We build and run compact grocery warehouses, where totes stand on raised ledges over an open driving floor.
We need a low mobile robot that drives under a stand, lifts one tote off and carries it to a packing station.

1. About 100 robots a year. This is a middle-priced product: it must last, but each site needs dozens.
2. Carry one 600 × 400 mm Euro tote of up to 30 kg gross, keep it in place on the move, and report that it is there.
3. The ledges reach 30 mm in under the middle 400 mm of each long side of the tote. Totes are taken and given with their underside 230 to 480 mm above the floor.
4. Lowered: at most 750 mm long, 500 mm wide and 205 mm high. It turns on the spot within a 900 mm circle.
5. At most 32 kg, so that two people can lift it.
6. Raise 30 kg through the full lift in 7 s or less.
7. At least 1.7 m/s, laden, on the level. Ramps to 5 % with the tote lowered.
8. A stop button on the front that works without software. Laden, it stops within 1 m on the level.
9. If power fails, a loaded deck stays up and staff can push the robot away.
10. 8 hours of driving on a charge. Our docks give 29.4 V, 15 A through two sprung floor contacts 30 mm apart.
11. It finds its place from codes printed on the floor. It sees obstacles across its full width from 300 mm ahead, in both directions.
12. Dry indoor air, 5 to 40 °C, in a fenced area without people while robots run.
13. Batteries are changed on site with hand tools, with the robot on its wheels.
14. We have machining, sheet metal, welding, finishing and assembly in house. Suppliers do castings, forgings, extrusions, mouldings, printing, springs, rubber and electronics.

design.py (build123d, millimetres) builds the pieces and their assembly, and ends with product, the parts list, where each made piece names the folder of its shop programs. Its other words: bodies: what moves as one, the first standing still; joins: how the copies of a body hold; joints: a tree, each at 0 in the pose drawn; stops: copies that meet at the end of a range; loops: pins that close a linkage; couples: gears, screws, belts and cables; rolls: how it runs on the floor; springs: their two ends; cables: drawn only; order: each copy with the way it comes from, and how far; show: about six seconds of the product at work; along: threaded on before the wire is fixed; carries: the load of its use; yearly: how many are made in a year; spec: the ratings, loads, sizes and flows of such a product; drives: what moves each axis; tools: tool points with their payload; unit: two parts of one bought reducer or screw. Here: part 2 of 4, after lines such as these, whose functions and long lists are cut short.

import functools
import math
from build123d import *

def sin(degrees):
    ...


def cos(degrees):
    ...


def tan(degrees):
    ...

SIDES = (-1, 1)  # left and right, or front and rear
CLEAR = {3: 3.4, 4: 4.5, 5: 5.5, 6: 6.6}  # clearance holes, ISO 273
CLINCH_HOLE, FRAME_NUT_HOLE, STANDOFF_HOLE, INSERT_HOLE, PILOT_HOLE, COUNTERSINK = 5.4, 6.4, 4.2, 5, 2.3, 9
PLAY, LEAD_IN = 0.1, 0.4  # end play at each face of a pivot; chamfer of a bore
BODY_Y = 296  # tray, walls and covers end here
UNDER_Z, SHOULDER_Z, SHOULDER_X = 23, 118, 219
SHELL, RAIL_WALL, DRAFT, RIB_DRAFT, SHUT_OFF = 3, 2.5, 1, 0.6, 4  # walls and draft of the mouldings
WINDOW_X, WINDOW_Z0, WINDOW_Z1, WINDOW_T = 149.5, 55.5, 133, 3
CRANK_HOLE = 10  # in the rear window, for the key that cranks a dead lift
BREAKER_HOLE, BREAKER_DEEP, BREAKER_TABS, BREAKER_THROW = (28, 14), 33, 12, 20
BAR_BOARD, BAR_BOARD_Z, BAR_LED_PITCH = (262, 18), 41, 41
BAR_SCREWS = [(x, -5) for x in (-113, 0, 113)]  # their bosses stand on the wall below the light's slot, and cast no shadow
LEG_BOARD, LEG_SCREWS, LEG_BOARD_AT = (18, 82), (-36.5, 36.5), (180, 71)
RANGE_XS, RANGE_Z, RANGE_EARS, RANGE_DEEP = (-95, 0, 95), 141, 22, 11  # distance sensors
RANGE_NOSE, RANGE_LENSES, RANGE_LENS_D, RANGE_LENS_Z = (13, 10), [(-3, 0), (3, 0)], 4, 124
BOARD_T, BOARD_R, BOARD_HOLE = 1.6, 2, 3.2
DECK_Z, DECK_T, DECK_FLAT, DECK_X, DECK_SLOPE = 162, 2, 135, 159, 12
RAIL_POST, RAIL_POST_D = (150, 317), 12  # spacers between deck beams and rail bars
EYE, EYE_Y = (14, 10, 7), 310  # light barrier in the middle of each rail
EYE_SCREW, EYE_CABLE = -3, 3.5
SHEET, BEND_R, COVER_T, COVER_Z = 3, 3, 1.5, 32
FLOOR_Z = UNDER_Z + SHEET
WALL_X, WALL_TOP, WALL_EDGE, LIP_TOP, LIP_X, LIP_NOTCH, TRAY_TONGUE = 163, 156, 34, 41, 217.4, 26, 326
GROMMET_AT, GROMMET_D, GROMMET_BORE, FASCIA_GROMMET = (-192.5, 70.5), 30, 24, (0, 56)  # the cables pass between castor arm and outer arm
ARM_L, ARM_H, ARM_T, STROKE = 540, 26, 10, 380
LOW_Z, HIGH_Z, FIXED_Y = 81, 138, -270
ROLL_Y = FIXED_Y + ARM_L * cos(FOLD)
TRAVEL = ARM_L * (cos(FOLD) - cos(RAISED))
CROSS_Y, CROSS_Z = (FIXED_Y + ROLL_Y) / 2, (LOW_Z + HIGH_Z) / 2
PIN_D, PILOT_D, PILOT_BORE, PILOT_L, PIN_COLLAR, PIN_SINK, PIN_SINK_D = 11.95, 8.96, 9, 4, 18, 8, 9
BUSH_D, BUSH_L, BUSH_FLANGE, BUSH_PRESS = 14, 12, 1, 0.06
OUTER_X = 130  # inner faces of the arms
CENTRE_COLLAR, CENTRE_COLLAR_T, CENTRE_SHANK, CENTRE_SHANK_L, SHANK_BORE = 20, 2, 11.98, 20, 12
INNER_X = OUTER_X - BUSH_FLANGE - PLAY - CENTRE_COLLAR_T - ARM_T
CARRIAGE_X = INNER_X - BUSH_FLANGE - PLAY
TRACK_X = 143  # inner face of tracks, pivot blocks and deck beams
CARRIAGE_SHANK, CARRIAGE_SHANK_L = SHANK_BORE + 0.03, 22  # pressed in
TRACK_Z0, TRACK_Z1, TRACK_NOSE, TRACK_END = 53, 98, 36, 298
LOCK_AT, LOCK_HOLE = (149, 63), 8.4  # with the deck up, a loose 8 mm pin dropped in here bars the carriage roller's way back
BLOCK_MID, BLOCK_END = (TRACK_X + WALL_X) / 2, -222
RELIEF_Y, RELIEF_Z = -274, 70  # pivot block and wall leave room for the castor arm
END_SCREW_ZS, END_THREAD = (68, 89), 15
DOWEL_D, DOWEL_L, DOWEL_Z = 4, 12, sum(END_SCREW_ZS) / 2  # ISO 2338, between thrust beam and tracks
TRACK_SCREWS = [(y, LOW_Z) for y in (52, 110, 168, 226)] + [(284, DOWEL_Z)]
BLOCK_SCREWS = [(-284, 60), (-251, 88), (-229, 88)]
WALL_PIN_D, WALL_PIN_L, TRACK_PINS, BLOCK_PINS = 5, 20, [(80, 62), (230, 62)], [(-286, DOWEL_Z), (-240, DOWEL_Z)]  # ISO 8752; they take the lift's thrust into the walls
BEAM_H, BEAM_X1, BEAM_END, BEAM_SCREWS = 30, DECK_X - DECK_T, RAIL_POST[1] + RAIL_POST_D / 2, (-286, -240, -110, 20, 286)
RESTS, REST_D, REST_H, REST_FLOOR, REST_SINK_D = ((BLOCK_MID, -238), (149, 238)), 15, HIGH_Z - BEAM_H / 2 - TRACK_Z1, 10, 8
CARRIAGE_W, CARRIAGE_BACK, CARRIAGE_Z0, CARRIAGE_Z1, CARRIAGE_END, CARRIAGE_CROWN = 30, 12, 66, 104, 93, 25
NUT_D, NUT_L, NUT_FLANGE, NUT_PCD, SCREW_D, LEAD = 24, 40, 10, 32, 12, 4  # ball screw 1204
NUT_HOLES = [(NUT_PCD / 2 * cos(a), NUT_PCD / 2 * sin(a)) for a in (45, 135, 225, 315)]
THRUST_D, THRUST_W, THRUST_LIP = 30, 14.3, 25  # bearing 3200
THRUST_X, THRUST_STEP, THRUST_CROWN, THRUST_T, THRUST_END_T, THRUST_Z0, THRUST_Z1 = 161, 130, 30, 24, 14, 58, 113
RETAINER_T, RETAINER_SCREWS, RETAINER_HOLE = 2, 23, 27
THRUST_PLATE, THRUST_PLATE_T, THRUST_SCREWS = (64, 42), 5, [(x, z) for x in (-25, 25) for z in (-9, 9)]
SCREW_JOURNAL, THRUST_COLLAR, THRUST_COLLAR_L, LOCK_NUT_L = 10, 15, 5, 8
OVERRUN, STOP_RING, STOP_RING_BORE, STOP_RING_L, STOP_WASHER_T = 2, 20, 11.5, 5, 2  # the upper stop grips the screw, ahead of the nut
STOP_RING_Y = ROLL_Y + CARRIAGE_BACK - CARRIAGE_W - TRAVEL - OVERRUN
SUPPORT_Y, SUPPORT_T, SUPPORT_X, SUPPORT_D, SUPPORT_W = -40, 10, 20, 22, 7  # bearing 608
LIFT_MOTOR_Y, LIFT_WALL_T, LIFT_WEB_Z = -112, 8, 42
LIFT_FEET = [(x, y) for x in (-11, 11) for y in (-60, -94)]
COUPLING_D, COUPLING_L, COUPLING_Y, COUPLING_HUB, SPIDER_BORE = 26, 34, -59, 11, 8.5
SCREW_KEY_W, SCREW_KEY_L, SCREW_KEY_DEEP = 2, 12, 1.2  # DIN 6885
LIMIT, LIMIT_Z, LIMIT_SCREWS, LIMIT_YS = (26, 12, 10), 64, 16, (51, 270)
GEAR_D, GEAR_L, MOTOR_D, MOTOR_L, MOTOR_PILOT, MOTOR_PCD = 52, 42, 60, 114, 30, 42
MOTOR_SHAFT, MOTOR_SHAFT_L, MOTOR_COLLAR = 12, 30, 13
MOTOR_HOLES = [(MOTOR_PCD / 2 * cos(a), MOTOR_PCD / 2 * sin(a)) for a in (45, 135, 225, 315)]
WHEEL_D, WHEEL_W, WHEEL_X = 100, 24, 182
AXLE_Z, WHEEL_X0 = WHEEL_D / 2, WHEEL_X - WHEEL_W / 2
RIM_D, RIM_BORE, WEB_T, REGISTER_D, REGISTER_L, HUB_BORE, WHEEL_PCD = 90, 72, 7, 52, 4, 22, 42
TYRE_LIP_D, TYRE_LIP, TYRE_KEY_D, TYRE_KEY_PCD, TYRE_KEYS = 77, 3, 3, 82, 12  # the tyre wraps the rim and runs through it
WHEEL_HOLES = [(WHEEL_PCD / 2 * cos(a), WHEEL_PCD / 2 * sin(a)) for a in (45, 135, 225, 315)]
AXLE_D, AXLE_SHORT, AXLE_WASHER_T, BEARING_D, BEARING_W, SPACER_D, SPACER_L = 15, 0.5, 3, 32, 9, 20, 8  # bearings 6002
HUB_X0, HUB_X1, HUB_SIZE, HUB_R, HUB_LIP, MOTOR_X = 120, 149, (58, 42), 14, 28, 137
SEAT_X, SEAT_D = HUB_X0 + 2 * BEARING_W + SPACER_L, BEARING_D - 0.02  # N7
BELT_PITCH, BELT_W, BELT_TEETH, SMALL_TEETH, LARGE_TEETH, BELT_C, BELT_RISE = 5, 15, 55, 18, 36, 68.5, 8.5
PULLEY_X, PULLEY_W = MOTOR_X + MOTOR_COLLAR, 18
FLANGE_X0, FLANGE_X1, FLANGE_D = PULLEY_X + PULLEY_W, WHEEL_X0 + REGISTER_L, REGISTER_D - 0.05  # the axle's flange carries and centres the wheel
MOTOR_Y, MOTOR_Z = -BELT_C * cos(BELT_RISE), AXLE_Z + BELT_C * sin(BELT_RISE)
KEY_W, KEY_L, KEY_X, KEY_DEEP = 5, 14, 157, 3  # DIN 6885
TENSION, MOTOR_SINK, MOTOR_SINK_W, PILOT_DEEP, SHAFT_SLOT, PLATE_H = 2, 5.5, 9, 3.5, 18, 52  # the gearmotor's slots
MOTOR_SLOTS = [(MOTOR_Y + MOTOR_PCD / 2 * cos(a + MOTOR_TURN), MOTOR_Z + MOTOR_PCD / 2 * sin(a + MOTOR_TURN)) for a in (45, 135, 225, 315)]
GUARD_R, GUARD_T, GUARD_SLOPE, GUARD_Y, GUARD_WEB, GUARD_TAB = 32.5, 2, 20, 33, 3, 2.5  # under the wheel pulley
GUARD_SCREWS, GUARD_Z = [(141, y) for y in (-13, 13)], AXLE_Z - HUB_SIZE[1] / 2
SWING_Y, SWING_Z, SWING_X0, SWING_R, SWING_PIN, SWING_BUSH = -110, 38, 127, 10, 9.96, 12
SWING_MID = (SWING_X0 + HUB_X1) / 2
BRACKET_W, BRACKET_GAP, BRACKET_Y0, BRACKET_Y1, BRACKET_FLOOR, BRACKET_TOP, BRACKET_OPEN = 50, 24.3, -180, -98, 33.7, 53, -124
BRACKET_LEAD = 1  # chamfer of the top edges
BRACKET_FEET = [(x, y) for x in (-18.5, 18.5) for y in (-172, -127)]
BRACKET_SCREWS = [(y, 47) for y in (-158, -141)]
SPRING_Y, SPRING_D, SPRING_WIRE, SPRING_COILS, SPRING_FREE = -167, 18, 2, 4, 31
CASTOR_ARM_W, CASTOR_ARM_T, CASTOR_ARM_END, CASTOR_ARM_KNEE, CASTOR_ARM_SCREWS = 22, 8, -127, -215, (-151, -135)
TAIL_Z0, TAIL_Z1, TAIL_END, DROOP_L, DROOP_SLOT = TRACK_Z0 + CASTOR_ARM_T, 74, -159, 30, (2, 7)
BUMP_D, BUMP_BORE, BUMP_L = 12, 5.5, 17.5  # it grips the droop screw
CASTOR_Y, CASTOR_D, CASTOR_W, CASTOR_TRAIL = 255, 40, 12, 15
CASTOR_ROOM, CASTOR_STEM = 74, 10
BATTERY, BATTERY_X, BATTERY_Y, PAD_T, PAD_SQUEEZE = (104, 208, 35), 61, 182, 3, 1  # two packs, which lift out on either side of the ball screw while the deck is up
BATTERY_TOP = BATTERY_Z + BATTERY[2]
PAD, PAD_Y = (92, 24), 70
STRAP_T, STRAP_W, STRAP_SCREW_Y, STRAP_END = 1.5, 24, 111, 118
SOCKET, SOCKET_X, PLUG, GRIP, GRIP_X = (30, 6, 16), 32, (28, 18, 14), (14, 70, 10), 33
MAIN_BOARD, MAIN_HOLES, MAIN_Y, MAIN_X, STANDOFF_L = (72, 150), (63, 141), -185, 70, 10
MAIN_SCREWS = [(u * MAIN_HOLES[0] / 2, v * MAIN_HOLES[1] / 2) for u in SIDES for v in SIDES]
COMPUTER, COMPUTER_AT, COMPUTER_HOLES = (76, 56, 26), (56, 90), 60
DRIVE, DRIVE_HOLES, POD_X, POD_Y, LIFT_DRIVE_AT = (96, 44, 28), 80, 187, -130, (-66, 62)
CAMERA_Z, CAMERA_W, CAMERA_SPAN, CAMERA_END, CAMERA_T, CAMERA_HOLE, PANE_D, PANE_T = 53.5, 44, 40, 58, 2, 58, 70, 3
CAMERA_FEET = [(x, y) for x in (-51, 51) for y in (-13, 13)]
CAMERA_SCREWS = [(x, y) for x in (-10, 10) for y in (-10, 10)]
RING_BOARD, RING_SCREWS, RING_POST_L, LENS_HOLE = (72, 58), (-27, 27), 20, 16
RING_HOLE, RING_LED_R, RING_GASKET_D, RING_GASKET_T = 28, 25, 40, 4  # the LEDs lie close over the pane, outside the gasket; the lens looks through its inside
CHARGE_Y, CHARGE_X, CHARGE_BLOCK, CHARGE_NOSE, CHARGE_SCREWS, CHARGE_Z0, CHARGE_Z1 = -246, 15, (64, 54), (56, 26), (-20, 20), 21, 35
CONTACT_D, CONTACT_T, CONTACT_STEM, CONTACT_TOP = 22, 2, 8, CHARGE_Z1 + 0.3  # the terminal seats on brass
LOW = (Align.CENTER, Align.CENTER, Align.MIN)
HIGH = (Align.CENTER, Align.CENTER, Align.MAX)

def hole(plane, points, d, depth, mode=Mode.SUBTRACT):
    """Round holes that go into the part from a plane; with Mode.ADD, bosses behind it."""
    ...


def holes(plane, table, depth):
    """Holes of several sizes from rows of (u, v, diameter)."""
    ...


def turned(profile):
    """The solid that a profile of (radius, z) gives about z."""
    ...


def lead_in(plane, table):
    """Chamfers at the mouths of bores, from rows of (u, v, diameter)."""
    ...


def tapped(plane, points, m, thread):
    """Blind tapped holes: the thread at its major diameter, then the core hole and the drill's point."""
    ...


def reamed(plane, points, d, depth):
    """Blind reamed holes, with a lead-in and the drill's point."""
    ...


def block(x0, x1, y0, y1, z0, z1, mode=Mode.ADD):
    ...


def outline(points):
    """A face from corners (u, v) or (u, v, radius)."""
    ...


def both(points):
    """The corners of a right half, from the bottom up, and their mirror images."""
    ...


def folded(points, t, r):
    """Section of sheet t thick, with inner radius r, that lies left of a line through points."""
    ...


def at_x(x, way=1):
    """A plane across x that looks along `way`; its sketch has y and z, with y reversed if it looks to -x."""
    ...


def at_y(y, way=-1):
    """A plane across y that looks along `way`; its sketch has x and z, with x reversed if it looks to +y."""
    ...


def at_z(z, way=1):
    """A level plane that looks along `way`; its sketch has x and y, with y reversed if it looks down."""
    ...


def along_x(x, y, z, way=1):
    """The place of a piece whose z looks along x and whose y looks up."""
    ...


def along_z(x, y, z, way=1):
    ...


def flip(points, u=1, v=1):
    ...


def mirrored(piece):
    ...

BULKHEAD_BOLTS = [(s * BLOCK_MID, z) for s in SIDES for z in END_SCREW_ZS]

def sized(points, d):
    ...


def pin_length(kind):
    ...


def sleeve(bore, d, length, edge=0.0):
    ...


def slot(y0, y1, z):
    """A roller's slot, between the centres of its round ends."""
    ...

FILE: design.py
@functools.cache
def make_right_track():
    with BuildPart() as track:
        block(TRACK_X, WALL_X, TRACK_NOSE, TRACK_END, TRACK_Z0, TRACK_Z1)
        slot(0, ROLL_Y + 1, LOW_Z)
        holes(at_x(WALL_X), [*sized(TRACK_SCREWS, 5), *sized(TRACK_PINS, WALL_PIN_D)], WALL_X - TRACK_X)
        hole(at_z(TRACK_Z1), [RESTS[1]], 4, TRACK_Z1 - LOW_Z)
        hole(at_z(TRACK_Z1), [LOCK_AT], LOCK_HOLE, TRACK_Z1 - LOW_Z)
        tapped(at_x(TRACK_X, -1), [(-y + u * LIMIT_SCREWS / 2, LIMIT_Z) for y in LIMIT_YS for u in SIDES], 3, 8)
        tapped(at_z(TRACK_Z0, -1), [(BLOCK_MID, -CASTOR_Y)], 8, CASTOR_STEM + 2)
        tapped(at_y(TRACK_END, 1), [(-BLOCK_MID, z) for z in END_SCREW_ZS], 6, END_THREAD)
        reamed(at_y(TRACK_END, 1), [(-BLOCK_MID, DOWEL_Z)], DOWEL_D, DOWEL_L / 2 + 2)
    return track.part


def make_left_track():
    return mirrored(make_right_track())


def make_pivot_block():
    half = (WALL_X - TRACK_X) / 2
    with BuildPart() as part:
        block(-half, half, -BODY_Y, BLOCK_END, TRACK_Z0, TRACK_Z1)
        block(-half, half, RELIEF_Y, BLOCK_END, TRACK_Z0, RELIEF_Z, Mode.SUBTRACT)
        holes(at_x(half), [(FIXED_Y, LOW_Z, BUSH_D), *sized(BLOCK_SCREWS, 5), *sized(BLOCK_PINS, WALL_PIN_D)], 2 * half)
        for way in SIDES:
            lead_in(at_x(way * half, way), [(way * FIXED_Y, LOW_Z, BUSH_D)])
        tapped(at_z(TRACK_Z1), [(0, RESTS[0][1])], 4, 8)
        tapped(at_y(-BODY_Y), [(0, z) for z in END_SCREW_ZS], 6, END_THREAD)
    return part.part


def make_deck_beam():
    with BuildPart() as beam:
        block(TRACK_X, BEAM_X1, -BEAM_END, BEAM_END, -BEAM_H / 2, BEAM_H / 2)
        slot(ROLL_Y - TRAVEL - OVERRUN - STOP_RING_L, ROLL_Y + 1, 0)  # the roller never reaches its ends
        for y0, y1 in zip(BEAM_SCREWS[1:3], BEAM_SCREWS[2:4]):  # lightening
            slot(y0 + 20, y1 - 20, 0)
        holes(at_x(BEAM_X1), [(FIXED_Y, 0, BUSH_D), *[(y, 0, 4) for y in BEAM_SCREWS]], BEAM_X1 - TRACK_X)
        lead_in(at_x(TRACK_X, -1), [(-FIXED_Y, 0, BUSH_D)])
        hole(at_z(BEAM_H / 2), [(RAIL_POST[0], end * RAIL_POST[1]) for end in SIDES], CLEAR[5], BEAM_H)
    return beam.part


def make_rail_post():
    return sleeve(CLEAR[5], RAIL_POST_D, DECK_Z - HIGH_Z - BEAM_H / 2, 0.5)


def make_carriage():
    foot, top, end, back = CARRIAGE_Z0 - LOW_Z, CARRIAGE_Z1 - LOW_Z, CARRIAGE_END - LOW_Z, at_y(CARRIAGE_BACK, 1)
    with BuildPart() as carriage:
        extrude(at_y(CARRIAGE_BACK) * outline(both([(CARRIAGE_X, foot), (CARRIAGE_X, end), (CARRIAGE_CROWN, top, 50)])), amount=CARRIAGE_W)
        hole(back, [(0, 0)], NUT_D, CARRIAGE_W)
        lead_in(back, [(0, 0, NUT_D)])
        tapped(back, NUT_HOLES, 4, 8)
        for side in SIDES:
            reamed(at_x(side * CARRIAGE_X, side), [(0, 0)], SHANK_BORE, CARRIAGE_SHANK_L + 2)
    return carriage.part


def make_thrust_beam():
    back, pad = TRACK_END + THRUST_T, TRACK_END + THRUST_END_T
    with BuildPart() as beam:
        extrude(at_y(back) * outline(both([(THRUST_X, THRUST_Z0, 3), (THRUST_X, TRACK_Z1, 3), (THRUST_STEP, TRACK_Z1, 50), (THRUST_CROWN, THRUST_Z1, 50)])), amount=THRUST_T)
        for side in SIDES:  # the ends keep clear of the light legs
            block(side * THRUST_STEP, side * THRUST_X, pad, back, THRUST_Z0, THRUST_Z1, Mode.SUBTRACT)
        holes(at_y(TRACK_END), [(0, LOW_Z, THRUST_LIP), *sized(BULKHEAD_BOLTS, CLEAR[6]), *[(s * BLOCK_MID, DOWEL_Z, DOWEL_D) for s in SIDES]], THRUST_T)
        hole(at_y(TRACK_END), [(0, LOW_Z)], THRUST_D, THRUST_W)
        lead_in(at_y(TRACK_END), [(0, LOW_Z, THRUST_D)])
        hole(at_y(pad, 1), BULKHEAD_BOLTS, 11, 6.5)
        tapped(at_y(TRACK_END), [(x, LOW_Z + z) for x, z in THRUST_SCREWS], 5, 13)
    return beam.part


def make_thrust_plate():
    """Holds the thrust bearing when the screw pulls the deck down."""
    with BuildPart() as plate:
        with BuildSketch():
            RectangleRounded(*THRUST_PLATE, 8)
        extrude(amount=THRUST_PLATE_T)
        holes(at_z(THRUST_PLATE_T), [(0, 0, THRUST_LIP), *sized(THRUST_SCREWS, CLEAR[5])], THRUST_PLATE_T)
    return plate.part


def make_thrust_collar():
    """Its square edge takes the screw's whole shoulder, and its far face the bearing's ring."""
    return sleeve(SCREW_JOURNAL, THRUST_COLLAR, THRUST_COLLAR_L)


def make_stop_ring():
    return sleeve(STOP_RING_BORE, STOP_RING, STOP_RING_L)


def make_retainer():
    with BuildPart() as plate:
        with BuildSketch():
            RectangleRounded(*HUB_SIZE, HUB_R)
        extrude(amount=RETAINER_T)
        holes(at_z(RETAINER_T), [(0, 0, RETAINER_HOLE), *[(s * RETAINER_SCREWS, 0, CLEAR[4]) for s in SIDES]], RETAINER_T)
    return plate.part


def make_lift_bracket():
    wall, support = LIFT_MOTOR_Y + LIFT_WALL_T, SUPPORT_Y - SUPPORT_T
    with BuildPart() as bracket:
        top = LOW_Z + SUPPORT_X
        extrude(at_x(0) * outline([(LIFT_MOTOR_Y, FLOOR_Z), (SUPPORT_Y, FLOOR_Z), (SUPPORT_Y, top), (support, top), (support, LIFT_WEB_Z, 12), (wall, LIFT_WEB_Z, 12), (wall, top), (LIFT_MOTOR_Y, top)]), amount=SUPPORT_X, both=True)
        holes(at_y(LIFT_MOTOR_Y), [(0, LOW_Z, MOTOR_PILOT), *[(u, LOW_Z + v, CLEAR[5]) for u, v in MOTOR_HOLES]], LIFT_WALL_T)
        holes(at_y(SUPPORT_Y, 1), [(0, LOW_Z, SUPPORT_D), *[(u, LOW_Z + v, CLEAR[5]) for u, v in MOTOR_HOLES]], SUPPORT_T)  # the small ones let the driver through
        lead_in(at_y(LIFT_MOTOR_Y), [(0, LOW_Z, MOTOR_PILOT)])
        lead_in(at_y(SUPPORT_Y, 1), [(0, LOW_Z, SUPPORT_D)])
        tapped(at_z(FLOOR_Z, -1), flip(LIFT_FEET, v=-1), 5, 9)
    return bracket.part


# ---------------------------------------------------------------- Drive modules
@functools.cache
def make_right_swing_arm():
    rear, low, high = HUB_SIZE[0] / 2, AXLE_Z - HUB_SIZE[1] / 2, AXLE_Z + HUB_SIZE[1] / 2
    top, foot = round(MOTOR_Z) + PLATE_H / 2, round(MOTOR_Z) - PLATE_H / 2
    profile = outline([(rear, low, HUB_R), (rear, high, HUB_R), (-25, high, 10), (-42, top, 8), (-72, top, 20), (-104, TAIL_Z1, 9), (TAIL_END, TAIL_Z1, 2), (TAIL_END, TAIL_Z0, 1),
                       (SWING_Y - 7, TAIL_Z0, 8.5), (SWING_Y - 11, SWING_Z - SWING_R, SWING_R), (SWING_Y + 6, SWING_Z - SWING_R, SWING_R), (-88, foot, 20), (-42, foot, 20), (-22, low, 20)])
    with BuildPart() as arm:
        extrude(at_x(SWING_X0) * profile, amount=HUB_X1 - SWING_X0)
        block(SWING_X0, MOTOR_X, BRACKET_Y1, rear, 0, WHEEL_D, Mode.SUBTRACT)  # the gearmotor's seat
        with BuildSketch(at_x(HUB_X0)):
            with Locations((0, AXLE_Z)):
                RectangleRounded(*HUB_SIZE, HUB_R)
        extrude(amount=MOTOR_X - HUB_X0)
        holes(at_x(HUB_X1), [(0, AXLE_Z, HUB_LIP), (SWING_Y, SWING_Z, SWING_BUSH)], HUB_X1 - HUB_X0)
        hole(at_x(SEAT_X), [(0, AXLE_Z)], SEAT_D, SEAT_X - HUB_X0)
        for plane, at in ((at_x(HUB_X0, -1), (0, AXLE_Z, SEAT_D)), (at_x(SWING_X0, -1), (-SWING_Y, SWING_Z, SWING_BUSH)), (at_x(HUB_X1), (SWING_Y, SWING_Z, SWING_BUSH))):
            lead_in(plane, [at])
        tapped(at_x(HUB_X0, -1), [(s * RETAINER_SCREWS, AXLE_Z) for s in SIDES], 4, 8)
        with BuildSketch(at_x(HUB_X1)):  # slots that tension the belt
            with Locations((MOTOR_Y, MOTOR_Z)):
                SlotCenterToCenter(TENSION, SHAFT_SLOT)
            with Locations(*MOTOR_SLOTS):
                SlotCenterToCenter(TENSION, CLEAR[5])
        extrude(amount=MOTOR_X - HUB_X1, mode=Mode.SUBTRACT)
        with BuildSketch(at_x(MOTOR_X)):
            with Locations((MOTOR_Y, MOTOR_Z)):
                SlotCenterToCenter(TENSION, MOTOR_PILOT + 0.2)
        extrude(amount=PILOT_DEEP, mode=Mode.SUBTRACT)
        with BuildSketch(at_x(HUB_X1)):
            with Locations(*MOTOR_SLOTS):
                SlotCenterToCenter(TENSION, MOTOR_SINK_W)
        extrude(amount=-MOTOR_SINK, mode=Mode.SUBTRACT)
        tapped(at_z(GUARD_Z, -1), flip(GUARD_SCREWS, v=-1), 3, 6.5)
        hole(at_z(TAIL_Z1), [(SWING_MID, y) for y in CASTOR_ARM_SCREWS], 5, TAIL_Z1 - TAIL_Z0)
    return arm.part


def make_left_swing_arm():
    return mirrored(make_right_swing_arm())


def make_castor_arm():
    """The rocker's front half, from under the swing arm's tail out to the castor; turned over, it serves the left side."""
    knee, castor = Vector(SWING_MID, CASTOR_ARM_KNEE), Vector(BLOCK_MID, -CASTOR_Y)
    with BuildPart() as arm:
        with BuildSketch():
            add(outline([(SWING_MID + u * CASTOR_ARM_W / 2, y, r) for u, y, r in ((-1, knee.Y, 0), (1, knee.Y, 0), (1, CASTOR_ARM_END, 4), (-1, CASTOR_ARM_END, 4))]))
            SlotCenterPoint((knee + castor) / 2, castor, CASTOR_ARM_W)
            with Locations((SWING_MID, SPRING_Y)):  # for the droop screw
                SlotCenterToCenter(*DROOP_SLOT, rotation=90, mode=Mode.SUBTRACT)
        extrude(amount=CASTOR_ARM_T / 2, both=True)
        holes(at_z(CASTOR_ARM_T / 2), [(castor.X, castor.Y, 8), *[(SWING_MID, y, CLEAR[5]) for y in CASTOR_ARM_SCREWS]], CASTOR_ARM_T)
    return arm.part


def make_belt_guard():
    """Covers the belt's nip from below; from above it lies open, like the scissor, while the deck is up."""
    keel = AXLE_Z - (GUARD_R + GUARD_T) / cos(GUARD_SLOPE)
    vee = [(-GUARD_Y, keel + GUARD_Y * tan(GUARD_SLOPE)), (0, keel), (GUARD_Y, keel + GUARD_Y * tan(GUARD_SLOPE))]
    x, y = GUARD_SCREWS[1]
    with BuildPart() as guard:
        extrude(at_x(HUB_X1) * folded(vee, GUARD_T, GUARD_R), amount=PULLEY_X + PULLEY_W - HUB_X1)
        extrude(at_x(HUB_X1) * outline([vee[0], (*vee[1], GUARD_R + GUARD_T), vee[2], (GUARD_Y, GUARD_Z), (-GUARD_Y, GUARD_Z)]), amount=-GUARD_WEB)
        block(x - 4.5, HUB_X1, -y - 4.5, y + 4.5, GUARD_Z - GUARD_TAB, GUARD_Z)
        hole(at_z(GUARD_Z), GUARD_SCREWS, CLEAR[3] + 0.2, GUARD_TAB)
    return guard.part


def make_swing_bracket():
    half = BRACKET_W / 2
    with BuildPart() as bracket:
        block(-half, half, BRACKET_Y0, BRACKET_Y1, FLOOR_Z, BRACKET_TOP)
        chamfer(bracket.edges().filter_by(Axis.Y).group_by(Axis.Z)[-1], BRACKET_LEAD)
        block(-BRACKET_GAP / 2, BRACKET_GAP / 2, BRACKET_Y0, BRACKET_Y1, BRACKET_FLOOR, BRACKET_TOP, Mode.SUBTRACT)
        with BuildSketch(at_z(FLOOR_Z)):  # open under the arm's eye
            with Locations((0, BRACKET_Y1)):
                SlotCenterToCenter(2 * (BRACKET_Y1 - BRACKET_OPEN), BRACKET_GAP, rotation=90)
        extrude(amount=BRACKET_FLOOR - FLOOR_Z, mode=Mode.SUBTRACT)
        holes(at_x(half), [(SWING_Y, SWING_Z, 10), *sized(BRACKET_SCREWS, 5)], BRACKET_W)
        for way in SIDES:
            lead_in(at_x(way * half, way), [(way * SWING_Y, SWING_Z, 10)])
        hole(at_z(BRACKET_FLOOR), [(0, SPRING_Y)], 5, BRACKET_FLOOR - FLOOR_Z)
        tapped(at_z(FLOOR_Z, -1), flip(BRACKET_FEET, v=-1), 5, 9)
    return bracket.part


CLIP_GROOVE, CLIP_W, CLIP_AT, SWING_PIN_L = 9.6, 1.3, BRACKET_W / 2 - 0.1, 57  # DIN 471, 10 x 1


def make_swing_pin():
    with BuildPart() as pin:
        Cylinder(SWING_PIN / 2, SWING_PIN_L)
        chamfer(pin.edges().filter_by(GeomType.CIRCLE), 0.5)
        add([Pos(0, 0, z) * sleeve(CLIP_GROOVE, 12, CLIP_W) for z in (CLIP_AT, -CLIP_AT - CLIP_W)], mode=Mode.SUBTRACT)
    return pin.part


def make_spring():
    return sleeve(SPRING_D - 2 * SPRING_WIRE, SPRING_D, TRACK_Z0 - BRACKET_FLOOR)


def make_bump_stop():
    return sleeve(BUMP_BORE, BUMP_D, BUMP_L)


def make_axle():
    """The end screw draws bearings, spacers and pulley against the flange."""
    flange, end = FLANGE_X0 - HUB_X0, FLANGE_X1 - HUB_X0
    with BuildPart() as axle:
        add(turned([(0, AXLE_SHORT), (AXLE_D / 2, AXLE_SHORT), (AXLE_D / 2, flange), (FLANGE_D / 2, flange), (FLANGE_D / 2, end), (0, end)]))
        ends = axle.edges().filter_by(GeomType.CIRCLE).sort_by(Axis.Z)
        chamfer([ends[0], ends[-1]], 0.5)
        tapped(at_z(AXLE_SHORT, -1), [(0, 0)], 6, 16)
        hole(at_z(end), WHEEL_HOLES, 5, end - flange)
        with BuildSketch(Plane((0, AXLE_D / 2, KEY_X - HUB_X0), (0, 0, 1), (0, 1, 0))):
            SlotOverall(KEY_L, KEY_W)
        extrude(amount=-KEY_DEEP, mode=Mode.SUBTRACT)
    return axle.part


def make_bearing_spacer():
    return sleeve(AXLE_D + 0.2, SPACER_D, SPACER_L)


def make_pulley_spacer():
    return sleeve(AXLE_D + 0.2, SPACER_D, PULLEY_X - SEAT_X)


def make_wheel_hub():
    web = REGISTER_L + WEB_T
    with BuildPart() as hub:
        Cylinder(TYRE_LIP_D / 2, WHEEL_W, align=LOW)
        with BuildSketch(at_z(TYRE_LIP)):
            Circle(RIM_D / 2)
            with PolarLocations(TYRE_KEY_PCD / 2, TYRE_KEYS):
                Circle(TYRE_KEY_D / 2, mode=Mode.SUBTRACT)
        extrude(amount=WHEEL_W - 2 * TYRE_LIP)
        hole(at_z(0, -1), [(0, 0)], REGISTER_D, REGISTER_L)
        lead_in(at_z(0, -1), [(0, 0, REGISTER_D)])
        hole(at_z(WHEEL_W), [(0, 0)], RIM_BORE, WHEEL_W - web)
        holes(at_z(web), [(0, 0, HUB_BORE), *sized(WHEEL_HOLES, CLEAR[5])], WEB_T)
    return hub.part


def make_tyre():
    lip, rim, tread, draft = TYRE_LIP_D / 2, RIM_D / 2, WHEEL_D / 2, 0.4  # crowned from the parting in its middle
    with BuildPart() as tyre:
        revolve(Plane.XZ * outline([(lip, 0), (tread - draft, 0, 2), (tread, WHEEL_W / 2), (tread - draft, WHEEL_W, 2), (lip, WHEEL_W),
                                    (lip, WHEEL_W - TYRE_LIP), (rim, WHEEL_W - TYRE_LIP), (rim, TYRE_LIP), (lip, TYRE_LIP)]), Axis.Z)
        with PolarLocations(TYRE_KEY_PCD / 2, TYRE_KEYS):
            Cylinder(TYRE_KEY_D / 2, WHEEL_W, align=LOW)
    return tyre.part


# ---------------------------------------------------------------- Carriers of the electrics
STRAP_LEG = BATTERY[1] / 2
STRAP_FOOT = FLOOR_Z + STRAP_T
STRAP_SECTION = both([(STRAP_END, STRAP_FOOT), (STRAP_LEG, STRAP_FOOT), (STRAP_LEG, BATTERY_TOP)])
CAMERA_SECTION = [(CAMERA_END, FLOOR_Z + CAMERA_T), (CAMERA_SPAN, FLOOR_Z + CAMERA_T), (CAMERA_SPAN, CAMERA_Z), (-CAMERA_SPAN, CAMERA_Z), (-CAMERA_SPAN, FLOOR_Z + CAMERA_T), (-CAMERA_END, FLOOR_Z + CAMERA_T)]


def make_battery_strap():
    with BuildPart() as strap:
        extrude(at_x(-STRAP_W / 2) * folded(STRAP_SECTION, STRAP_T, STRAP_T), amount=STRAP_W)
        hole(at_z(STRAP_FOOT), [(0, end * STRAP_SCREW_Y) for end in SIDES], CLEAR[4] + 0.5, STRAP_T)
    return strap.part


def make_battery_pad():
    with BuildPart() as pad:
        with BuildSketch():
            RectangleRounded(*PAD, 4)
        extrude(amount=PAD_T)
    return pad.part


def make_camera_bracket():
    with BuildPart() as bracket:
        extrude(at_y(CAMERA_W / 2) * folded(CAMERA_SECTION, CAMERA_T, CAMERA_T), amount=CAMERA_W)
        hole(at_z(FLOOR_Z + CAMERA_T), CAMERA_FEET, CLEAR[4] + 1, CAMERA_T)
        holes(at_z(CAMERA_Z), [(0, 0, LENS_HOLE), *sized(CAMERA_SCREWS, CLEAR[3]), *[(x, 0, STANDOFF_HOLE) for x in RING_SCREWS]], CAMERA_T)
    return bracket.part

def make_camera_window():
    with BuildPart() as pane:
        Cylinder(PANE_D / 2, PANE_T, align=LOW)
    return pane.part


def make_camera_gasket():
    """Shuts the LEDs and their mirror images in the pane out of the lens's view."""
    return sleeve(RING_HOLE, RING_GASKET_D, RING_GASKET_T)


def make_contact_block():
    with BuildPart() as part:
        with BuildSketch(at_z(FLOOR_Z)):
            RectangleRounded(*CHARGE_BLOCK, 8)
        extrude(amount=CHARGE_Z1 - FLOOR_Z)
        with BuildSketch(at_z(CHARGE_Z0)):
            RectangleRounded(*CHARGE_NOSE, 5)
        extrude(amount=FLOOR_Z - CHARGE_Z0)
        holes(at_z(CHARGE_Z1), [*[(s * CHARGE_X, 0, CONTACT_STEM + 0.4) for s in SIDES], *[(0, v, INSERT_HOLE) for v in CHARGE_SCREWS]], CHARGE_Z1 - CHARGE_Z0)
    return part.part


CONTACT_L = CONTACT_TOP - CHARGE_Z0


def make_charging_contact():
    with BuildPart() as contact:
        Cylinder(CONTACT_D / 2, CONTACT_T, align=HIGH)
        chamfer(contact.edges().sort_by(Axis.Z)[0], 1.2)  # the dock's spring rides up it
        Cylinder(CONTACT_STEM / 2, CONTACT_L, align=LOW)
        tapped(at_z(CONTACT_L), [(0, 0)], 4, 8)
    return contact.part


def board(size, screws):
    with BuildPart() as part:
        with BuildSketch():
            RectangleRounded(*size, BOARD_R)
        extrude(amount=BOARD_T)
        holes(at_z(BOARD_T), screws, BOARD_T)
    return part.part


def make_power_board():
    return board(MAIN_BOARD, sized(MAIN_SCREWS, BOARD_HOLE))


def make_control_board():
    return board(MAIN_BOARD, sized(MAIN_SCREWS, BOARD_HOLE))


def make_bar_light_board():
    return board(BAR_BOARD, sized(BAR_SCREWS, BOARD_HOLE))


def make_leg_light_board():
    return board(LEG_BOARD, [(0, v, BOARD_HOLE) for v in LEG_SCREWS])


def make_ring_light_board():
    return board(RING_BOARD, [(0, 0, RING_HOLE), *[(x, 0, BOARD_HOLE) for x in RING_SCREWS]])


# ---------------------------------------------------------------- Bought units
def make_gearmotor_case():
    """Planetary head, flat motor, brake and encoder, behind the mounting face at z = 0."""
    gear, motor = GEAR_D / 2, MOTOR_D / 2
    seams = [p for z in (-80, -102) for p in ((motor, z + 0.5), (motor - 0.5, z), (motor, z - 0.5))]
    with BuildPart() as case:
        add(turned([(0, -20), (7.55, -20), (7.55, 3), (MOTOR_PILOT / 2 - 0.52, 3), (MOTOR_PILOT / 2 - 0.02, 2.5), (MOTOR_PILOT / 2 - 0.02, 0), (gear - 0.5, 0), (gear, -0.5), (gear, -GEAR_L), (motor, -GEAR_L), *seams, (motor, 2 - MOTOR_L), (motor - 2, -MOTOR_L), (0, -MOTOR_L)]))
        block(-10, 10, motor - 3, motor + 12, 4 - MOTOR_L, 32 - MOTOR_L)  # sockets for power and feedback
        hole(at_z(0), MOTOR_HOLES, 5, 11)
    return case.part


def make_gearmotor_shaft():
    with BuildPart() as shaft:
        add(turned([(0, -19.9), (7.5, -19.9), (7.5, MOTOR_COLLAR), (MOTOR_SHAFT / 2, MOTOR_COLLAR), (MOTOR_SHAFT / 2, MOTOR_SHAFT_L - 0.5), (MOTOR_SHAFT / 2 - 0.5, MOTOR_SHAFT_L), (0, MOTOR_SHAFT_L)]))
        block(-2, 2, 3.5, 7.5, MOTOR_COLLAR + 2, MOTOR_SHAFT_L - 1)  # key 4 x 4
        hole(at_z(MOTOR_SHAFT_L), [(0, 0)], 5, 10)
    return shaft.part


def pitch_radius(teeth):
    return teeth * BELT_PITCH / (2 * math.pi)


BELT_LAND, BELT_BACK, BELT_TOOTH = 0.57, 1.17, [(0.6, 1.9), (1.4, 0.9), (1.7, 0)]  # HTD 5M
BELT_SLANT = math.degrees(math.asin((pitch_radius(LARGE_TEETH) - pitch_radius(SMALL_TEETH)) / BELT_C))


def belt_point(s, h):
    """The point s along the loop, anticlockwise from the large pulley's far side, and h outside the pitch line; the small pulley lies at -x."""
    large, small, run = pitch_radius(LARGE_TEETH), pitch_radius(SMALL_TEETH), BELT_C * cos(BELT_SLANT)
    s = (s + BELT_TEETH * BELT_PITCH / 2) % (BELT_TEETH * BELT_PITCH) - BELT_TEETH * BELT_PITCH / 2
    side, s, leave = math.copysign(1, s), abs(s), 90 + BELT_SLANT
    wrap = large * math.radians(leave)
    if s < wrap:
        a = math.degrees(s / large)
        return (large + h) * cos(a), side * (large + h) * sin(a)
    if s < wrap + run:
        return (large + h) * cos(leave) - (s - wrap) * sin(leave), side * ((large + h) * sin(leave) + (s - wrap) * cos(leave))
    a = leave + math.degrees((s - wrap - run) / small)
    return (small + h) * cos(a) - BELT_C, side * (small + h) * sin(a)


def make_belt():
    flank = [(-u, depth) for u, depth in reversed(BELT_TOOTH)] + BELT_TOOTH
    with BuildPart() as belt:
        with BuildSketch():
            Circle(pitch_radius(LARGE_TEETH) + BELT_BACK)
            with Locations((-BELT_C, 0)):
                Circle(pitch_radius(SMALL_TEETH) + BELT_BACK)
            make_hull()
            add(outline([belt_point(k * BELT_PITCH + u, -BELT_LAND - depth) for k in range(BELT_TEETH) for u, depth in flank]), mode=Mode.SUBTRACT)
        extrude(amount=BELT_W / 2, both=True)
    return belt.part


def pulley(teeth, first):
    """Toothed rim between two flanges; `first` is the angle of a groove."""
    r = pitch_radius(teeth)
    groove = [(-1.8, 0), (-1.6, 1.1), (-0.8, 2.15), (0.8, 2.15), (1.6, 1.1), (1.8, 0)]
    rim = [((r - BELT_LAND - depth) * cos(a), (r - BELT_LAND - depth) * sin(a)) for k in range(teeth) for u, depth in groove for a in [first + 360 * k / teeth + math.degrees(u / r)]]
    with BuildPart() as part:
        extrude(at_z(1) * outline(rim), amount=PULLEY_W - 2)
        with Locations((0, 0, 0), (0, 0, PULLEY_W - 1)):
            Cylinder(r + 2.5, 1, align=LOW)
    return part.part


def make_motor_pulley():
    with BuildPart() as part:
        add(pulley(SMALL_TEETH, 180 / SMALL_TEETH))
        hole(at_z(PULLEY_W), [(0, 0)], MOTOR_SHAFT, PULLEY_W)
        block(-2, 2, 0, 7.8, 0, PULLEY_W, Mode.SUBTRACT)
    return part.part


def make_wheel_pulley():
    with BuildPart() as part:
        add(pulley(LARGE_TEETH, 0))
        hole(at_z(PULLEY_W), [(0, 0)], AXLE_D, PULLEY_W)
        block(-KEY_W / 2, KEY_W / 2, 0, AXLE_D / 2 + 2.3, 0, PULLEY_W, Mode.SUBTRACT)
    return part.part


def parallel_key(length, width):
    with BuildPart() as key:
        with BuildSketch():
            SlotOverall(length, width)
        extrude(amount=width)
    return key.part


SCREW_L, THREAD_END = TRACK_END - SUPPORT_Y, TRACK_END - STOP_RING_Y + STOP_RING_L
SCREW_END = SCREW_L + SUPPORT_Y - COUPLING_Y + COUPLING_HUB
SCREW_KEYWAY = Plane((0, 4 - SCREW_KEY_DEEP, SCREW_END - SCREW_KEY_L / 2 - 1), (0, 0, 1), (0, 1, 0))


def make_ball_screw():
    """The thrust bearing lies under z = 0, the ball thread above its collar; ends machined to order, each with M10 x 1."""
    r, end, clip = SCREW_D / 2, SCREW_JOURNAL / 2, SCREW_L + SUPPORT_W
    with BuildPart() as screw:
        add(turned([(0, -23.5), (end - 0.5, -23.5), (end, -23), (end, THRUST_COLLAR_L), (r, THRUST_COLLAR_L), (r, THREAD_END), (end, THREAD_END), (end, SCREW_L),
                    (4, SCREW_L), (4, clip), (3.8, clip), (3.8, clip + 0.9), (4, clip + 0.9), (4, SCREW_END - 0.5), (3.5, SCREW_END), (0, SCREW_END)]))
        with BuildSketch(SCREW_KEYWAY):
            SlotOverall(SCREW_KEY_L, SCREW_KEY_W)
        extrude(amount=SCREW_KEY_W, mode=Mode.SUBTRACT)
        with BuildSketch(at_z(-23.5)):  # a key through the rear window slips the brake at 4 N m and moves the deck when the power is off
            RegularPolygon(2.5, 6, major_radius=False)
        extrude(amount=5, mode=Mode.SUBTRACT)
    return screw.part


def make_ball_nut():
    with BuildPart() as nut:
        Cylinder(20, NUT_FLANGE, align=HIGH)
        Box(40, 30, NUT_FLANGE, align=HIGH, mode=Mode.INTERSECT)
        Cylinder(NUT_D / 2 - 0.01, NUT_L - NUT_FLANGE, align=LOW)
        chamfer(nut.edges().sort_by(Axis.Z)[-1], 0.8)
        holes(at_z(NUT_L - NUT_FLANGE), [(0, 0, SCREW_D + 0.2), *sized(NUT_HOLES, CLEAR[4])], NUT_L)
    return nut.part


def make_lock_nut():
    with BuildPart() as nut:
        with BuildSketch():
            RegularPolygon(7, 6, major_radius=False)
            Circle(SCREW_JOURNAL / 2, mode=Mode.SUBTRACT)
        extrude(amount=LOCK_NUT_L)
    return nut.part


def make_coupling():
    """Each shaft ends flush with its hub; jaws and spider lie between."""
    r, near, far = COUPLING_D / 2, COUPLING_HUB, COUPLING_L - COUPLING_HUB
    with BuildPart() as coupling:
        add(turned([(4, 0), (r, 0), (r, near), (r - 1, near), (r - 1, far), (r, far), (r, COUPLING_L), (MOTOR_SHAFT / 2, COUPLING_L),
                    (MOTOR_SHAFT / 2, far - 1), (SPIDER_BORE / 2, far - 1), (SPIDER_BORE / 2, near), (4, near)]))
        block(-2, 2, 0, 7.8, far, COUPLING_L, Mode.SUBTRACT)
        block(-SCREW_KEY_W / 2, SCREW_KEY_W / 2, 0, 5, 0, near, Mode.SUBTRACT)
        hole(at_y(r, 1), [(0, COUPLING_HUB / 2), (0, COUPLING_L - COUPLING_HUB / 2)], 4, r)
    return coupling.part


def bush(bore, d, length, flange):
    with BuildPart() as part:
        add(turned([(bore / 2, 1 - length), (d / 2 - 0.4, 1 - length), (d / 2, 1.8 - length), (d / 2, 0), (flange / 2, 0), (flange / 2, 1), (bore / 2 + 0.3, 1), (bore / 2, 0.7)]))
    return part.part


def circlip(groove, t, width, lug):
    """DIN 471."""
    inner = groove / 2
    with BuildPart() as ring:
        with BuildSketch():
            with Locations((0, 0.2 * width)):
                Circle(inner + 0.8 * width)
            with Locations((0, -0.6 * inner)):
                Rectangle(8, 0.4 * inner + lug - 1, align=(Align.CENTER, Align.MAX))
            Circle(inner, mode=Mode.SUBTRACT)
            Rectangle(2.4, inner + 2 * lug, align=(Align.CENTER, Align.MAX), mode=Mode.SUBTRACT)
        extrude(amount=t)
    return ring.part


def make_wall_pin():
    with BuildPart() as pin:
        Cylinder(WALL_PIN_D / 2, WALL_PIN_L, align=HIGH)
        chamfer(pin.edges().filter_by(GeomType.CIRCLE), 0.5)
        hole(at_z(0), [(0, 0)], WALL_PIN_D - 2, WALL_PIN_L)
        block(0, WALL_PIN_D, -0.3, 0.3, -WALL_PIN_L, 0, Mode.SUBTRACT)  # the slot lies in the line of the load
    return pin.part


def make_crank_plug():
    seat, lip = CRANK_HOLE / 2, CRANK_HOLE / 2 + 1.5
    with BuildPart() as plug:
        add(turned([(0, 1.5), (lip, 1.5, 1), (lip, 0), (seat, 0), (seat, -WINDOW_T), (lip - 0.5, -WINDOW_T), (seat, -WINDOW_T - 1.5), (seat - 2, -WINDOW_T - 1.5), (seat - 2, 0), (0, 0)]))
    return plug.part


def make_grommet():
    bore, seat, lip = GROMMET_BORE / 2, GROMMET_D / 2, GROMMET_D / 2 + 1.5
    with BuildPart() as grommet:
        add(turned([(bore, -2), (lip, -2, 1.5), (lip, 0), (seat, 0), (seat, SHEET), (lip, SHEET), (lip, SHEET + 2, 1.5), (bore, SHEET + 2)]))
    return grommet.part


CASTOR_AXLE = CASTOR_D / 2 - TRACK_Z0


def make_castor_head():
    with BuildPart() as head:
        add(turned([(0, -12.4), (5, -12.4), (5, -11.1), (3.5, -11.1), (3.5, -5), (14, -5), (14, -4), (4, -4), (4, CASTOR_STEM - 0.6), (3.4, CASTOR_STEM), (0, CASTOR_STEM)]))
        with BuildSketch():
            RegularPolygon(8.5, 6, major_radius=False)
        extrude(amount=-4)
    return head.part


def make_castor_fork():
    gap = CASTOR_W / 2 + 1
    with BuildPart() as fork:
        extrude(at_x(-CASTOR_D) * folded([(gap + 2, CASTOR_AXLE - 8), (gap + 2, -9), (-gap - 2, -9), (-gap - 2, CASTOR_AXLE - 8)], 2, 1), amount=2 * CASTOR_D)
        extrude(at_y(0) * outline([(-13, -8), (-13, -13), (CASTOR_TRAIL - 4, CASTOR_AXLE - 7, 4), (CASTOR_TRAIL + 7, CASTOR_AXLE - 7, 4), (13, -8)]), amount=CASTOR_D, both=True, mode=Mode.INTERSECT)
        hole(at_z(-5.1), [(0, 0)], 28, 3.9, Mode.ADD)  # lower ball race
        hole(at_z(0), [(0, 0)], 7.1, 12)
        hole(at_y(-gap - 3), [(CASTOR_TRAIL, CASTOR_AXLE)], 5, 2 * gap + 6, Mode.ADD)
    return fork.part


def make_castor_wheel():
    r, w = CASTOR_D / 2, CASTOR_W / 2
    with BuildPart() as wheel:
        add(at_y(0).location * Pos(CASTOR_TRAIL, CASTOR_AXLE) * turned([(2.55, -w - 0.9), (6, -w - 0.9), (6, 2 - w), (r - 6, 2 - w), (r - 6, -w), (r, -w, 2.5), (r, w, 2.5), (r - 6, w), (r - 6, w - 2), (6, w - 2), (6, w + 0.9), (2.55, w + 0.9)]))
    return wheel.part


def plug_nose(play=0.0):
    """What enters the pack's socket, with the ramp of its latch on top."""
    half = PLUG[2] / 2 - 2 + play
    with BuildPart() as part:
        extrude(at_x(0) * outline([(0, -half), (SOCKET[1] + play, -half), (SOCKET[1] + play, half), (5 + play, half), (3, half + 0.8), (2.2 - play, half), (0, half)]), amount=PLUG[0] / 2 - 2 + play, both=True)
    return part.part


def make_battery():
    wide, long, high = BATTERY
    with BuildPart() as pack:
        Box(wide, long, high, align=LOW)
        fillet(pack.edges().filter_by(Axis.X).group_by(Axis.Z)[-1], 2 * STRAP_T)
        extrude(at_x(-STRAP_W / 2 - 0.3) * folded([(long / 2, 0), (long / 2, high), (-long / 2, high), (-long / 2, 0)], STRAP_T, STRAP_T), amount=STRAP_W + 0.6, mode=Mode.SUBTRACT)  # the strap lies in a groove
        with Locations(*[(s * GRIP_X, 0, high) for s in SIDES]):  # finger grips
            Box(*GRIP, align=HIGH, mode=Mode.SUBTRACT)
        with Locations((SOCKET_X, -(long + SOCKET[1]) / 2, high / 2)):  # socket for power and data
            Box(*SOCKET)
        add(Pos(SOCKET_X, -long / 2 - SOCKET[1], high / 2) * plug_nose(PLAY), mode=Mode.SUBTRACT)
    return pack.part


def make_battery_plug():
    with BuildPart() as plug:
        Box(*PLUG, align=(Align.CENTER, Align.MAX, Align.CENTER))
        fillet(plug.edges().filter_by(Axis.Y), 2)
        add(plug_nose())
    return plug.part


def finned(size, count):
    """An aluminium case on its back at z = 0, with fins on its face."""
    wide, high, deep = size
    with BuildPart() as case:
        Box(wide, high, deep, align=LOW)
        with Locations((0, 0, deep)):
            with GridLocations(wide / (count + 1), 0, count, 1):
                Box(wide / (count + 1) / 2, high, 5, align=HIGH, mode=Mode.SUBTRACT)
    return case.part


def make_servo_drive():
    wide, high, deep = DRIVE
    with BuildPart() as drive:
        add(finned(DRIVE, 11))
        block(8 - wide / 2, wide / 2 - 8, high / 2, high / 2 + 6, 8, 20)  # plugs for supply, bus, motor and feedback
        hole(at_z(0, -1), [(u * DRIVE_HOLES / 2, 0) for u in SIDES], 4, 8)
        hole(at_y(-high / 2), [(u * DRIVE_HOLES / 2, deep / 2) for u in SIDES], 4, 8)
    return drive.part


def make_brake_chopper():
    wide, high, deep = DRIVE
    with BuildPart() as chopper:
        add(finned(DRIVE, 7))
        block(-8, 8, high / 2, high / 2 + 6, 8, 20)  # terminals
        hole(at_y(-high / 2), [(u * DRIVE_HOLES / 2, deep / 2) for u in SIDES], 4, 8)
    return chopper.part


def make_computer():
    wide, high, deep = COMPUTER
    with BuildPart() as computer:
        add(finned(COMPUTER, 9))
        block(6 - wide / 2, wide / 2 - 6, high / 2 - 14, high / 2 - 2, deep - 5, deep + 2)  # sockets
        hole(at_z(0, -1), [(u * COMPUTER_HOLES / 2, 0) for u in SIDES], 4, 8)
    return computer.part


def make_camera():
    with BuildPart() as camera:
        Box(29, 29, 14, align=LOW)
        add(turned([(0, -17), (5, -17.5), (5, -18), (7, -18), (7, -8), (6, -8), (6, 0), (0, 0)]))  # M12 lens
        hole(at_z(0, -1), CAMERA_SCREWS, 3, 6)
    return camera.part


RANGE_FACE = Plane((0, RANGE_LENS_Z - RANGE_Z, RANGE_DEEP - WINDOW_T - PAD_T + PAD_SQUEEZE), (1, 0, 0), (0, 0, 1))


def make_distance_sensor():
    with BuildPart() as sensor:
        with BuildSketch():
            SlotCenterToCenter(RANGE_EARS, 8)
        extrude(amount=-BOARD_T)
        block(-6.5, 6.5, -23, 4, -7, 4)
        holes(at_z(0), [(u * RANGE_EARS / 2, 0, BOARD_HOLE) for u in SIDES], BOARD_T)
        with Locations(RANGE_FACE):
            Box(*RANGE_NOSE, 2, align=HIGH)
        hole(RANGE_FACE, RANGE_LENSES, RANGE_LENS_D, 0.5)
    return sensor.part


def make_limit_sensor():
    with BuildPart() as sensor:
        Box(*LIMIT, align=LOW)
        hole(at_z(LIMIT[2]), [(u * LIMIT_SCREWS / 2, 0) for u in SIDES], CLEAR[3], LIMIT[2])
    return sensor.part


def make_tote_sensor():
    with BuildPart() as sensor:
        Box(*EYE, align=LOW)
        hole(at_y(EYE[1] / 2, 1), [(0, EYE[2] / 2)], 4, 0.5)  # lens
        hole(at_z(0, -1), [(EYE_SCREW, 0)], 3, 5)
    return sensor.part


def make_antenna():
    with BuildPart() as antenna:
        Box(44, 12, 1, align=HIGH)
    return antenna.part


def make_tie_mount():
    """With its tie drawn tight; the cable runs along x."""
    with BuildPart() as mount:
        Box(12, 12, 1, align=LOW)
        block(-1.25, 1.25, -3, 3, 1, 5)
        block(-1.25, 1.25, -2, 2, 1, 4, Mode.SUBTRACT)
    return mount.part


def make_ring_terminal():
    with BuildPart() as terminal:
        with BuildSketch():
            Circle(5.5)
            Rectangle(5, 12, align=(Align.CENTER, Align.MIN))
            Circle(2.15, mode=Mode.SUBTRACT)
        extrude(amount=1)
        hole(at_y(20, 1), [(0, 3)], 6, 11, Mode.ADD)
    return terminal.part


# Stop button 16 mm with a 30 mm head, and power button 19 mm; their panels' faces lie at z = 0
def make_stop_body():
    with BuildPart() as body:
        add(turned([(0, -9.5), (8, -9.5), (8, 0), (10, 0), (10, 5, 1.2), (6.7, 5), (6.7, 0.2), (0, 0.2)]))
    return body.part


def make_stop_head():
    with BuildPart() as head:
        add(turned([(0, 4.2), (6.6, 4.2), (6.6, 13), (15, 13, 1.5), (15, 27, 7), (0, 27)]))
        with BuildSketch(at_z(27)):  # arrows that show the way to turn
            for a in (0, 120, 240):
                SlotArc(CenterArc((0, 0), 5.7, a, 60), 1)
                with Locations(Location((5.7 * cos(a), 5.7 * sin(a), 0), (0, 0, a + 30))):
                    RegularPolygon(2.1, 3)
        extrude(amount=-0.7, mode=Mode.SUBTRACT)
    return head.part


def make_stop_nut():
    with BuildPart() as nut:
        add(Pos(0, 0, -6) * sleeve(16, 20, 4))
        holes(at_z(-2), [(10 * cos(a), 10 * sin(a), 2) for a in range(15, 360, 30)], 4)
    return nut.part


def make_stop_contacts():
    with BuildPart() as contacts:
        block(-10, 10, -10, 10, -15.5, -9.5)
        fillet(contacts.edges().filter_by(Axis.Z), 2)
        with Locations((0, 0, -15.5)):
            with GridLocations(5.5, 0, 3, 1):
                Box(5.2, 17.8, 12.5, align=HIGH)
            with GridLocations(5.5, 13.3, 3, 2):
                Box(2.8, 0.5, 18.5, align=HIGH)
    return contacts.part


def make_power_body():
    with BuildPart() as body:
        add(turned([(0, -30), (8.5, -30), (8.5, -16), (9.5, -16), (9.5, 0), (11, 0), (11, 1.2), (10.2, 2), (8.1, 2), (8.1, -3), (0, -3)]))
        with Locations(*[(x, y, -30) for x, y in ((-4.75, 0), (4.75, 0), (0, -4.75), (0, 4.75))]):
            Box(0.5, 2.8, 7, align=HIGH)
    return body.part


def make_power_cap():
    with BuildPart() as cap:
        add(turned([(0, -0.5), (8, -0.5), (8, 2.3, 0.25), (0, 2.3)]))
        with BuildSketch(at_z(2.3)):  # the lit power symbol
            SlotArc(CenterArc((0, 0), 5.6, 125, 290), 1.6)
            with Locations((0, 3.4)):
                SlotOverall(7.4, 1.6, rotation=90)
        extrude(amount=-0.5, mode=Mode.SUBTRACT)
    return cap.part


def make_release_cap():
    return solid_of([(0, -0.5), (8, -0.5), (8, 2.3, 0.25), (0, 2.3)])


def make_release_socket_body():
    with BuildPart() as body:
        add(turned([(0, -16), (5, -16), (5, -12), (6, -12), (6, 0), (7.5, 0), (7.5, 1.5), (2.9, 1.5), (2.9, -9), (1.05, -9), (1.05, -0.5), (0, -0.5)]))
        with Locations((-3, 0, -16), (3, 0, -16)):
            Box(0.5, 2.8, 6, align=HIGH)
    return body.part


def make_release_socket_nut():
    with BuildPart() as nut:
        with BuildSketch(at_z(-SHELL)):
            RegularPolygon(7, 6, major_radius=False)
            Circle(6, mode=Mode.SUBTRACT)
        extrude(amount=-2.5)
    return nut.part


def make_breaker_body():
    wide, high = BREAKER_HOLE
    with BuildPart() as body:
        Box(wide + 4, high + 4, 2, align=LOW)
        chamfer(body.faces().sort_by(Axis.Z)[-1].edges(), 0.8)
        Box(wide - 0.2, high - 0.2, BREAKER_DEEP, align=HIGH)
        extrude(at_y(0) * outline(both([(wide / 2 - 0.1, -SHELL - 7), (wide / 2 + 0.6, -SHELL)])), amount=4, both=True)  # snaps
        block(2 - wide / 2, wide / 2 - 2, 1.5 - high / 2, high / 2 - 1.5, -5, 2, Mode.SUBTRACT)
        with Locations(*[(u * BREAKER_TABS / 2, 0, -BREAKER_DEEP) for u in SIDES]):
            Box(0.8, 6.3, 8, align=HIGH)
    return body.part


def make_breaker_rocker():
    half, high = BREAKER_HOLE[0] / 2 - 3, BREAKER_HOLE[1] / 2 - 1.6
    with BuildPart() as rocker:
        extrude(at_y(0) * outline([(-half, -1), (0, -3), (half, -1), (half - 0.5, 4, 0.8), (0, 2.5, 20), (0.5 - half, 4, 0.8)]), amount=high, both=True)
    return rocker.part


def make_power_nut():
    with BuildPart() as nut:
        with BuildSketch(at_z(-WINDOW_T)):
            RegularPolygon(11, 6, major_radius=False)
            Circle(9.5, mode=Mode.SUBTRACT)
        extrude(amount=-3)
    return nut.part


# ---------------------------------------------------------------- Standard parts
KEY_SIZE = {"ISO4762": {5: 4, 6: 5}, "ISO7380": {3: 2, 4: 2.5, 5: 3, 6: 4}, "ISO10642": {4: 2.5}}
HEAD = {"ISO4762": {5: (8.5, 5), 6: (10, 6)}, "ISO7380": {3: (5.7, 1.65), 4: (7.6, 2.2), 5: (9.5, 2.75), 6: (10.5, 3.3)}, "ISO10642": {4: (8.96, 0)}}


def socket(z, across, deep):
    with BuildSketch(at_z(z)) as hexagon:
        RegularPolygon(across / 2, 6, major_radius=False)
    extrude(hexagon.sketch, amount=-deep, mode=Mode.SUBTRACT)


@functools.cache
def screw(standard, m, length):
    (d, k), tip = HEAD[standard][m], 0.12 * m
    head = {"ISO4762": [(m / 2, 0), (d / 2, 0), (d / 2, 0.9 * k), (0.45 * d, k)], "ISO7380": [(m / 2, 0), (d / 2, 0), (d / 2, 0.15 * k), (0.4 * d, 0.65 * k), (0.28 * d, k)], "ISO10642": [(m / 2, (m - d) / 2), (d / 2, 0)]}[standard]
    with BuildPart() as part:
        add(turned([(0, -length), (m / 2 - tip, -length), (m / 2, tip - length), *head, (0, k)]))
        socket(k, KEY_SIZE[standard][m], 0.55 * k or 1.5)
    return part.part


def make_tapping_screw():
    with BuildPart() as part:
        add(turned([(0, -9.5), (0.3, -9.5), (1.45, -7.2), (1.45, 0), (2.75, 0), (2.75, 1.4), (1.8, 2.4), (0, 2.4)]))
        with Locations(Pos(0, 0, 2.4), Pos(0, 0, 2.4) * Rot(0, 0, 90)):
            Box(3, 0.6, 1.4, align=HIGH, mode=Mode.SUBTRACT)
    return part.part


def make_set_screw():
    with BuildPart() as part:
        add(turned([(0, -5), (1.3, -5), (2, -4.3), (2, 0), (0, 0)]))
        socket(0, 2, 2)
    return part.part


def make_droop_screw():
    """Shoulder screw 6 x 30, M5, ISO 7379."""
    with BuildPart() as part:
        add(turned([(0, -9.5), (2, -9.5), (2.5, -9), (2.5, 0), (3, 0), (3, DROOP_L), (5, DROOP_L), (5, DROOP_L + 4.1), (4.6, DROOP_L + 4.5), (0, DROOP_L + 4.5)]))
        socket(DROOP_L + 4.5, 3, 2.4)
    return part.part


def make_nylon_nut():
    with BuildPart() as nut:
        with BuildSketch():
            RegularPolygon(4, 6, major_radius=False)
        extrude(amount=4.7)
        Cylinder(3.6, 6.2, align=LOW)
        hole(at_z(6.2), [(0, 0)], 5, 6.2)
    return nut.part


def solid_of(profile):
    with BuildPart() as part:
        revolve(Plane.XZ * outline(profile), Axis.Z)
    return part.part


def make_dowel():
    with BuildPart() as pin:
        Cylinder(DOWEL_D / 2, DOWEL_L, align=LOW)
        chamfer(pin.edges().filter_by(GeomType.CIRCLE), 0.4)
    return pin.part


def make_clinch_nut(m=4, shank=CLINCH_HOLE, d=7.9):
    return solid_of([(m / 2, -0.9), (shank / 2, -0.9), (shank / 2, 0), (d / 2, 0), (d / 2, 2), (m / 2, 2)])


def make_clinch_stud():
    return solid_of([(0, 0), (2, 0), (2, 9.5), (1.5, 10), (0, 10)])


def heat_set_insert(length):
    return solid_of([(2, -length), (2.5, -length), (2.5, 0), (2, 0)])


# ---------------------------------------------------------------- Places: the left side and the front come first
ENDS = (Location(), Rot(0, 0, 180))
OVER = Rot(180, 0, 0)


def sideways(x, points, way=1):
    """Places at (y, z) on both sides, looking outward, or inward with way = -1."""
    return [along_x(s * x, y, z, s * way) for s in SIDES for y, z in points]


def from_below(points, z=UNDER_Z):
    return [along_z(x, y, z, -1) for x, y in points]


def on_ends(places):
    return [end * place for end in ENDS for place in places]


FIXED_LOW, FIXED_HIGH, ROLL_LOW, ROLL_HIGH, CROSS = (FIXED_Y, LOW_Z), (FIXED_Y, HIGH_Z), (ROLL_Y, LOW_Z), (ROLL_Y, HIGH_Z), (CROSS_Y, CROSS_Z)
PIN_PLACES = {"arm": sideways(OUTER_X + ARM_T, [FIXED_LOW, ROLL_HIGH]), "deck": sideways(INNER_X + ARM_T, [FIXED_HIGH])}
PIN_SEATS = {kind: [place * Pos(0, 0, pin_length(kind) - PIN_SINK) for place in places] for kind, places in PIN_PLACES.items()}
CENTRE_PINS, CARRIAGE_PINS = sideways(INNER_X + ARM_T, [CROSS]), sideways(CARRIAGE_X, [ROLL_LOW])
REST_PLACES = [Pos(s * x, y, TRACK_Z1) for s in SIDES for x, y in RESTS]
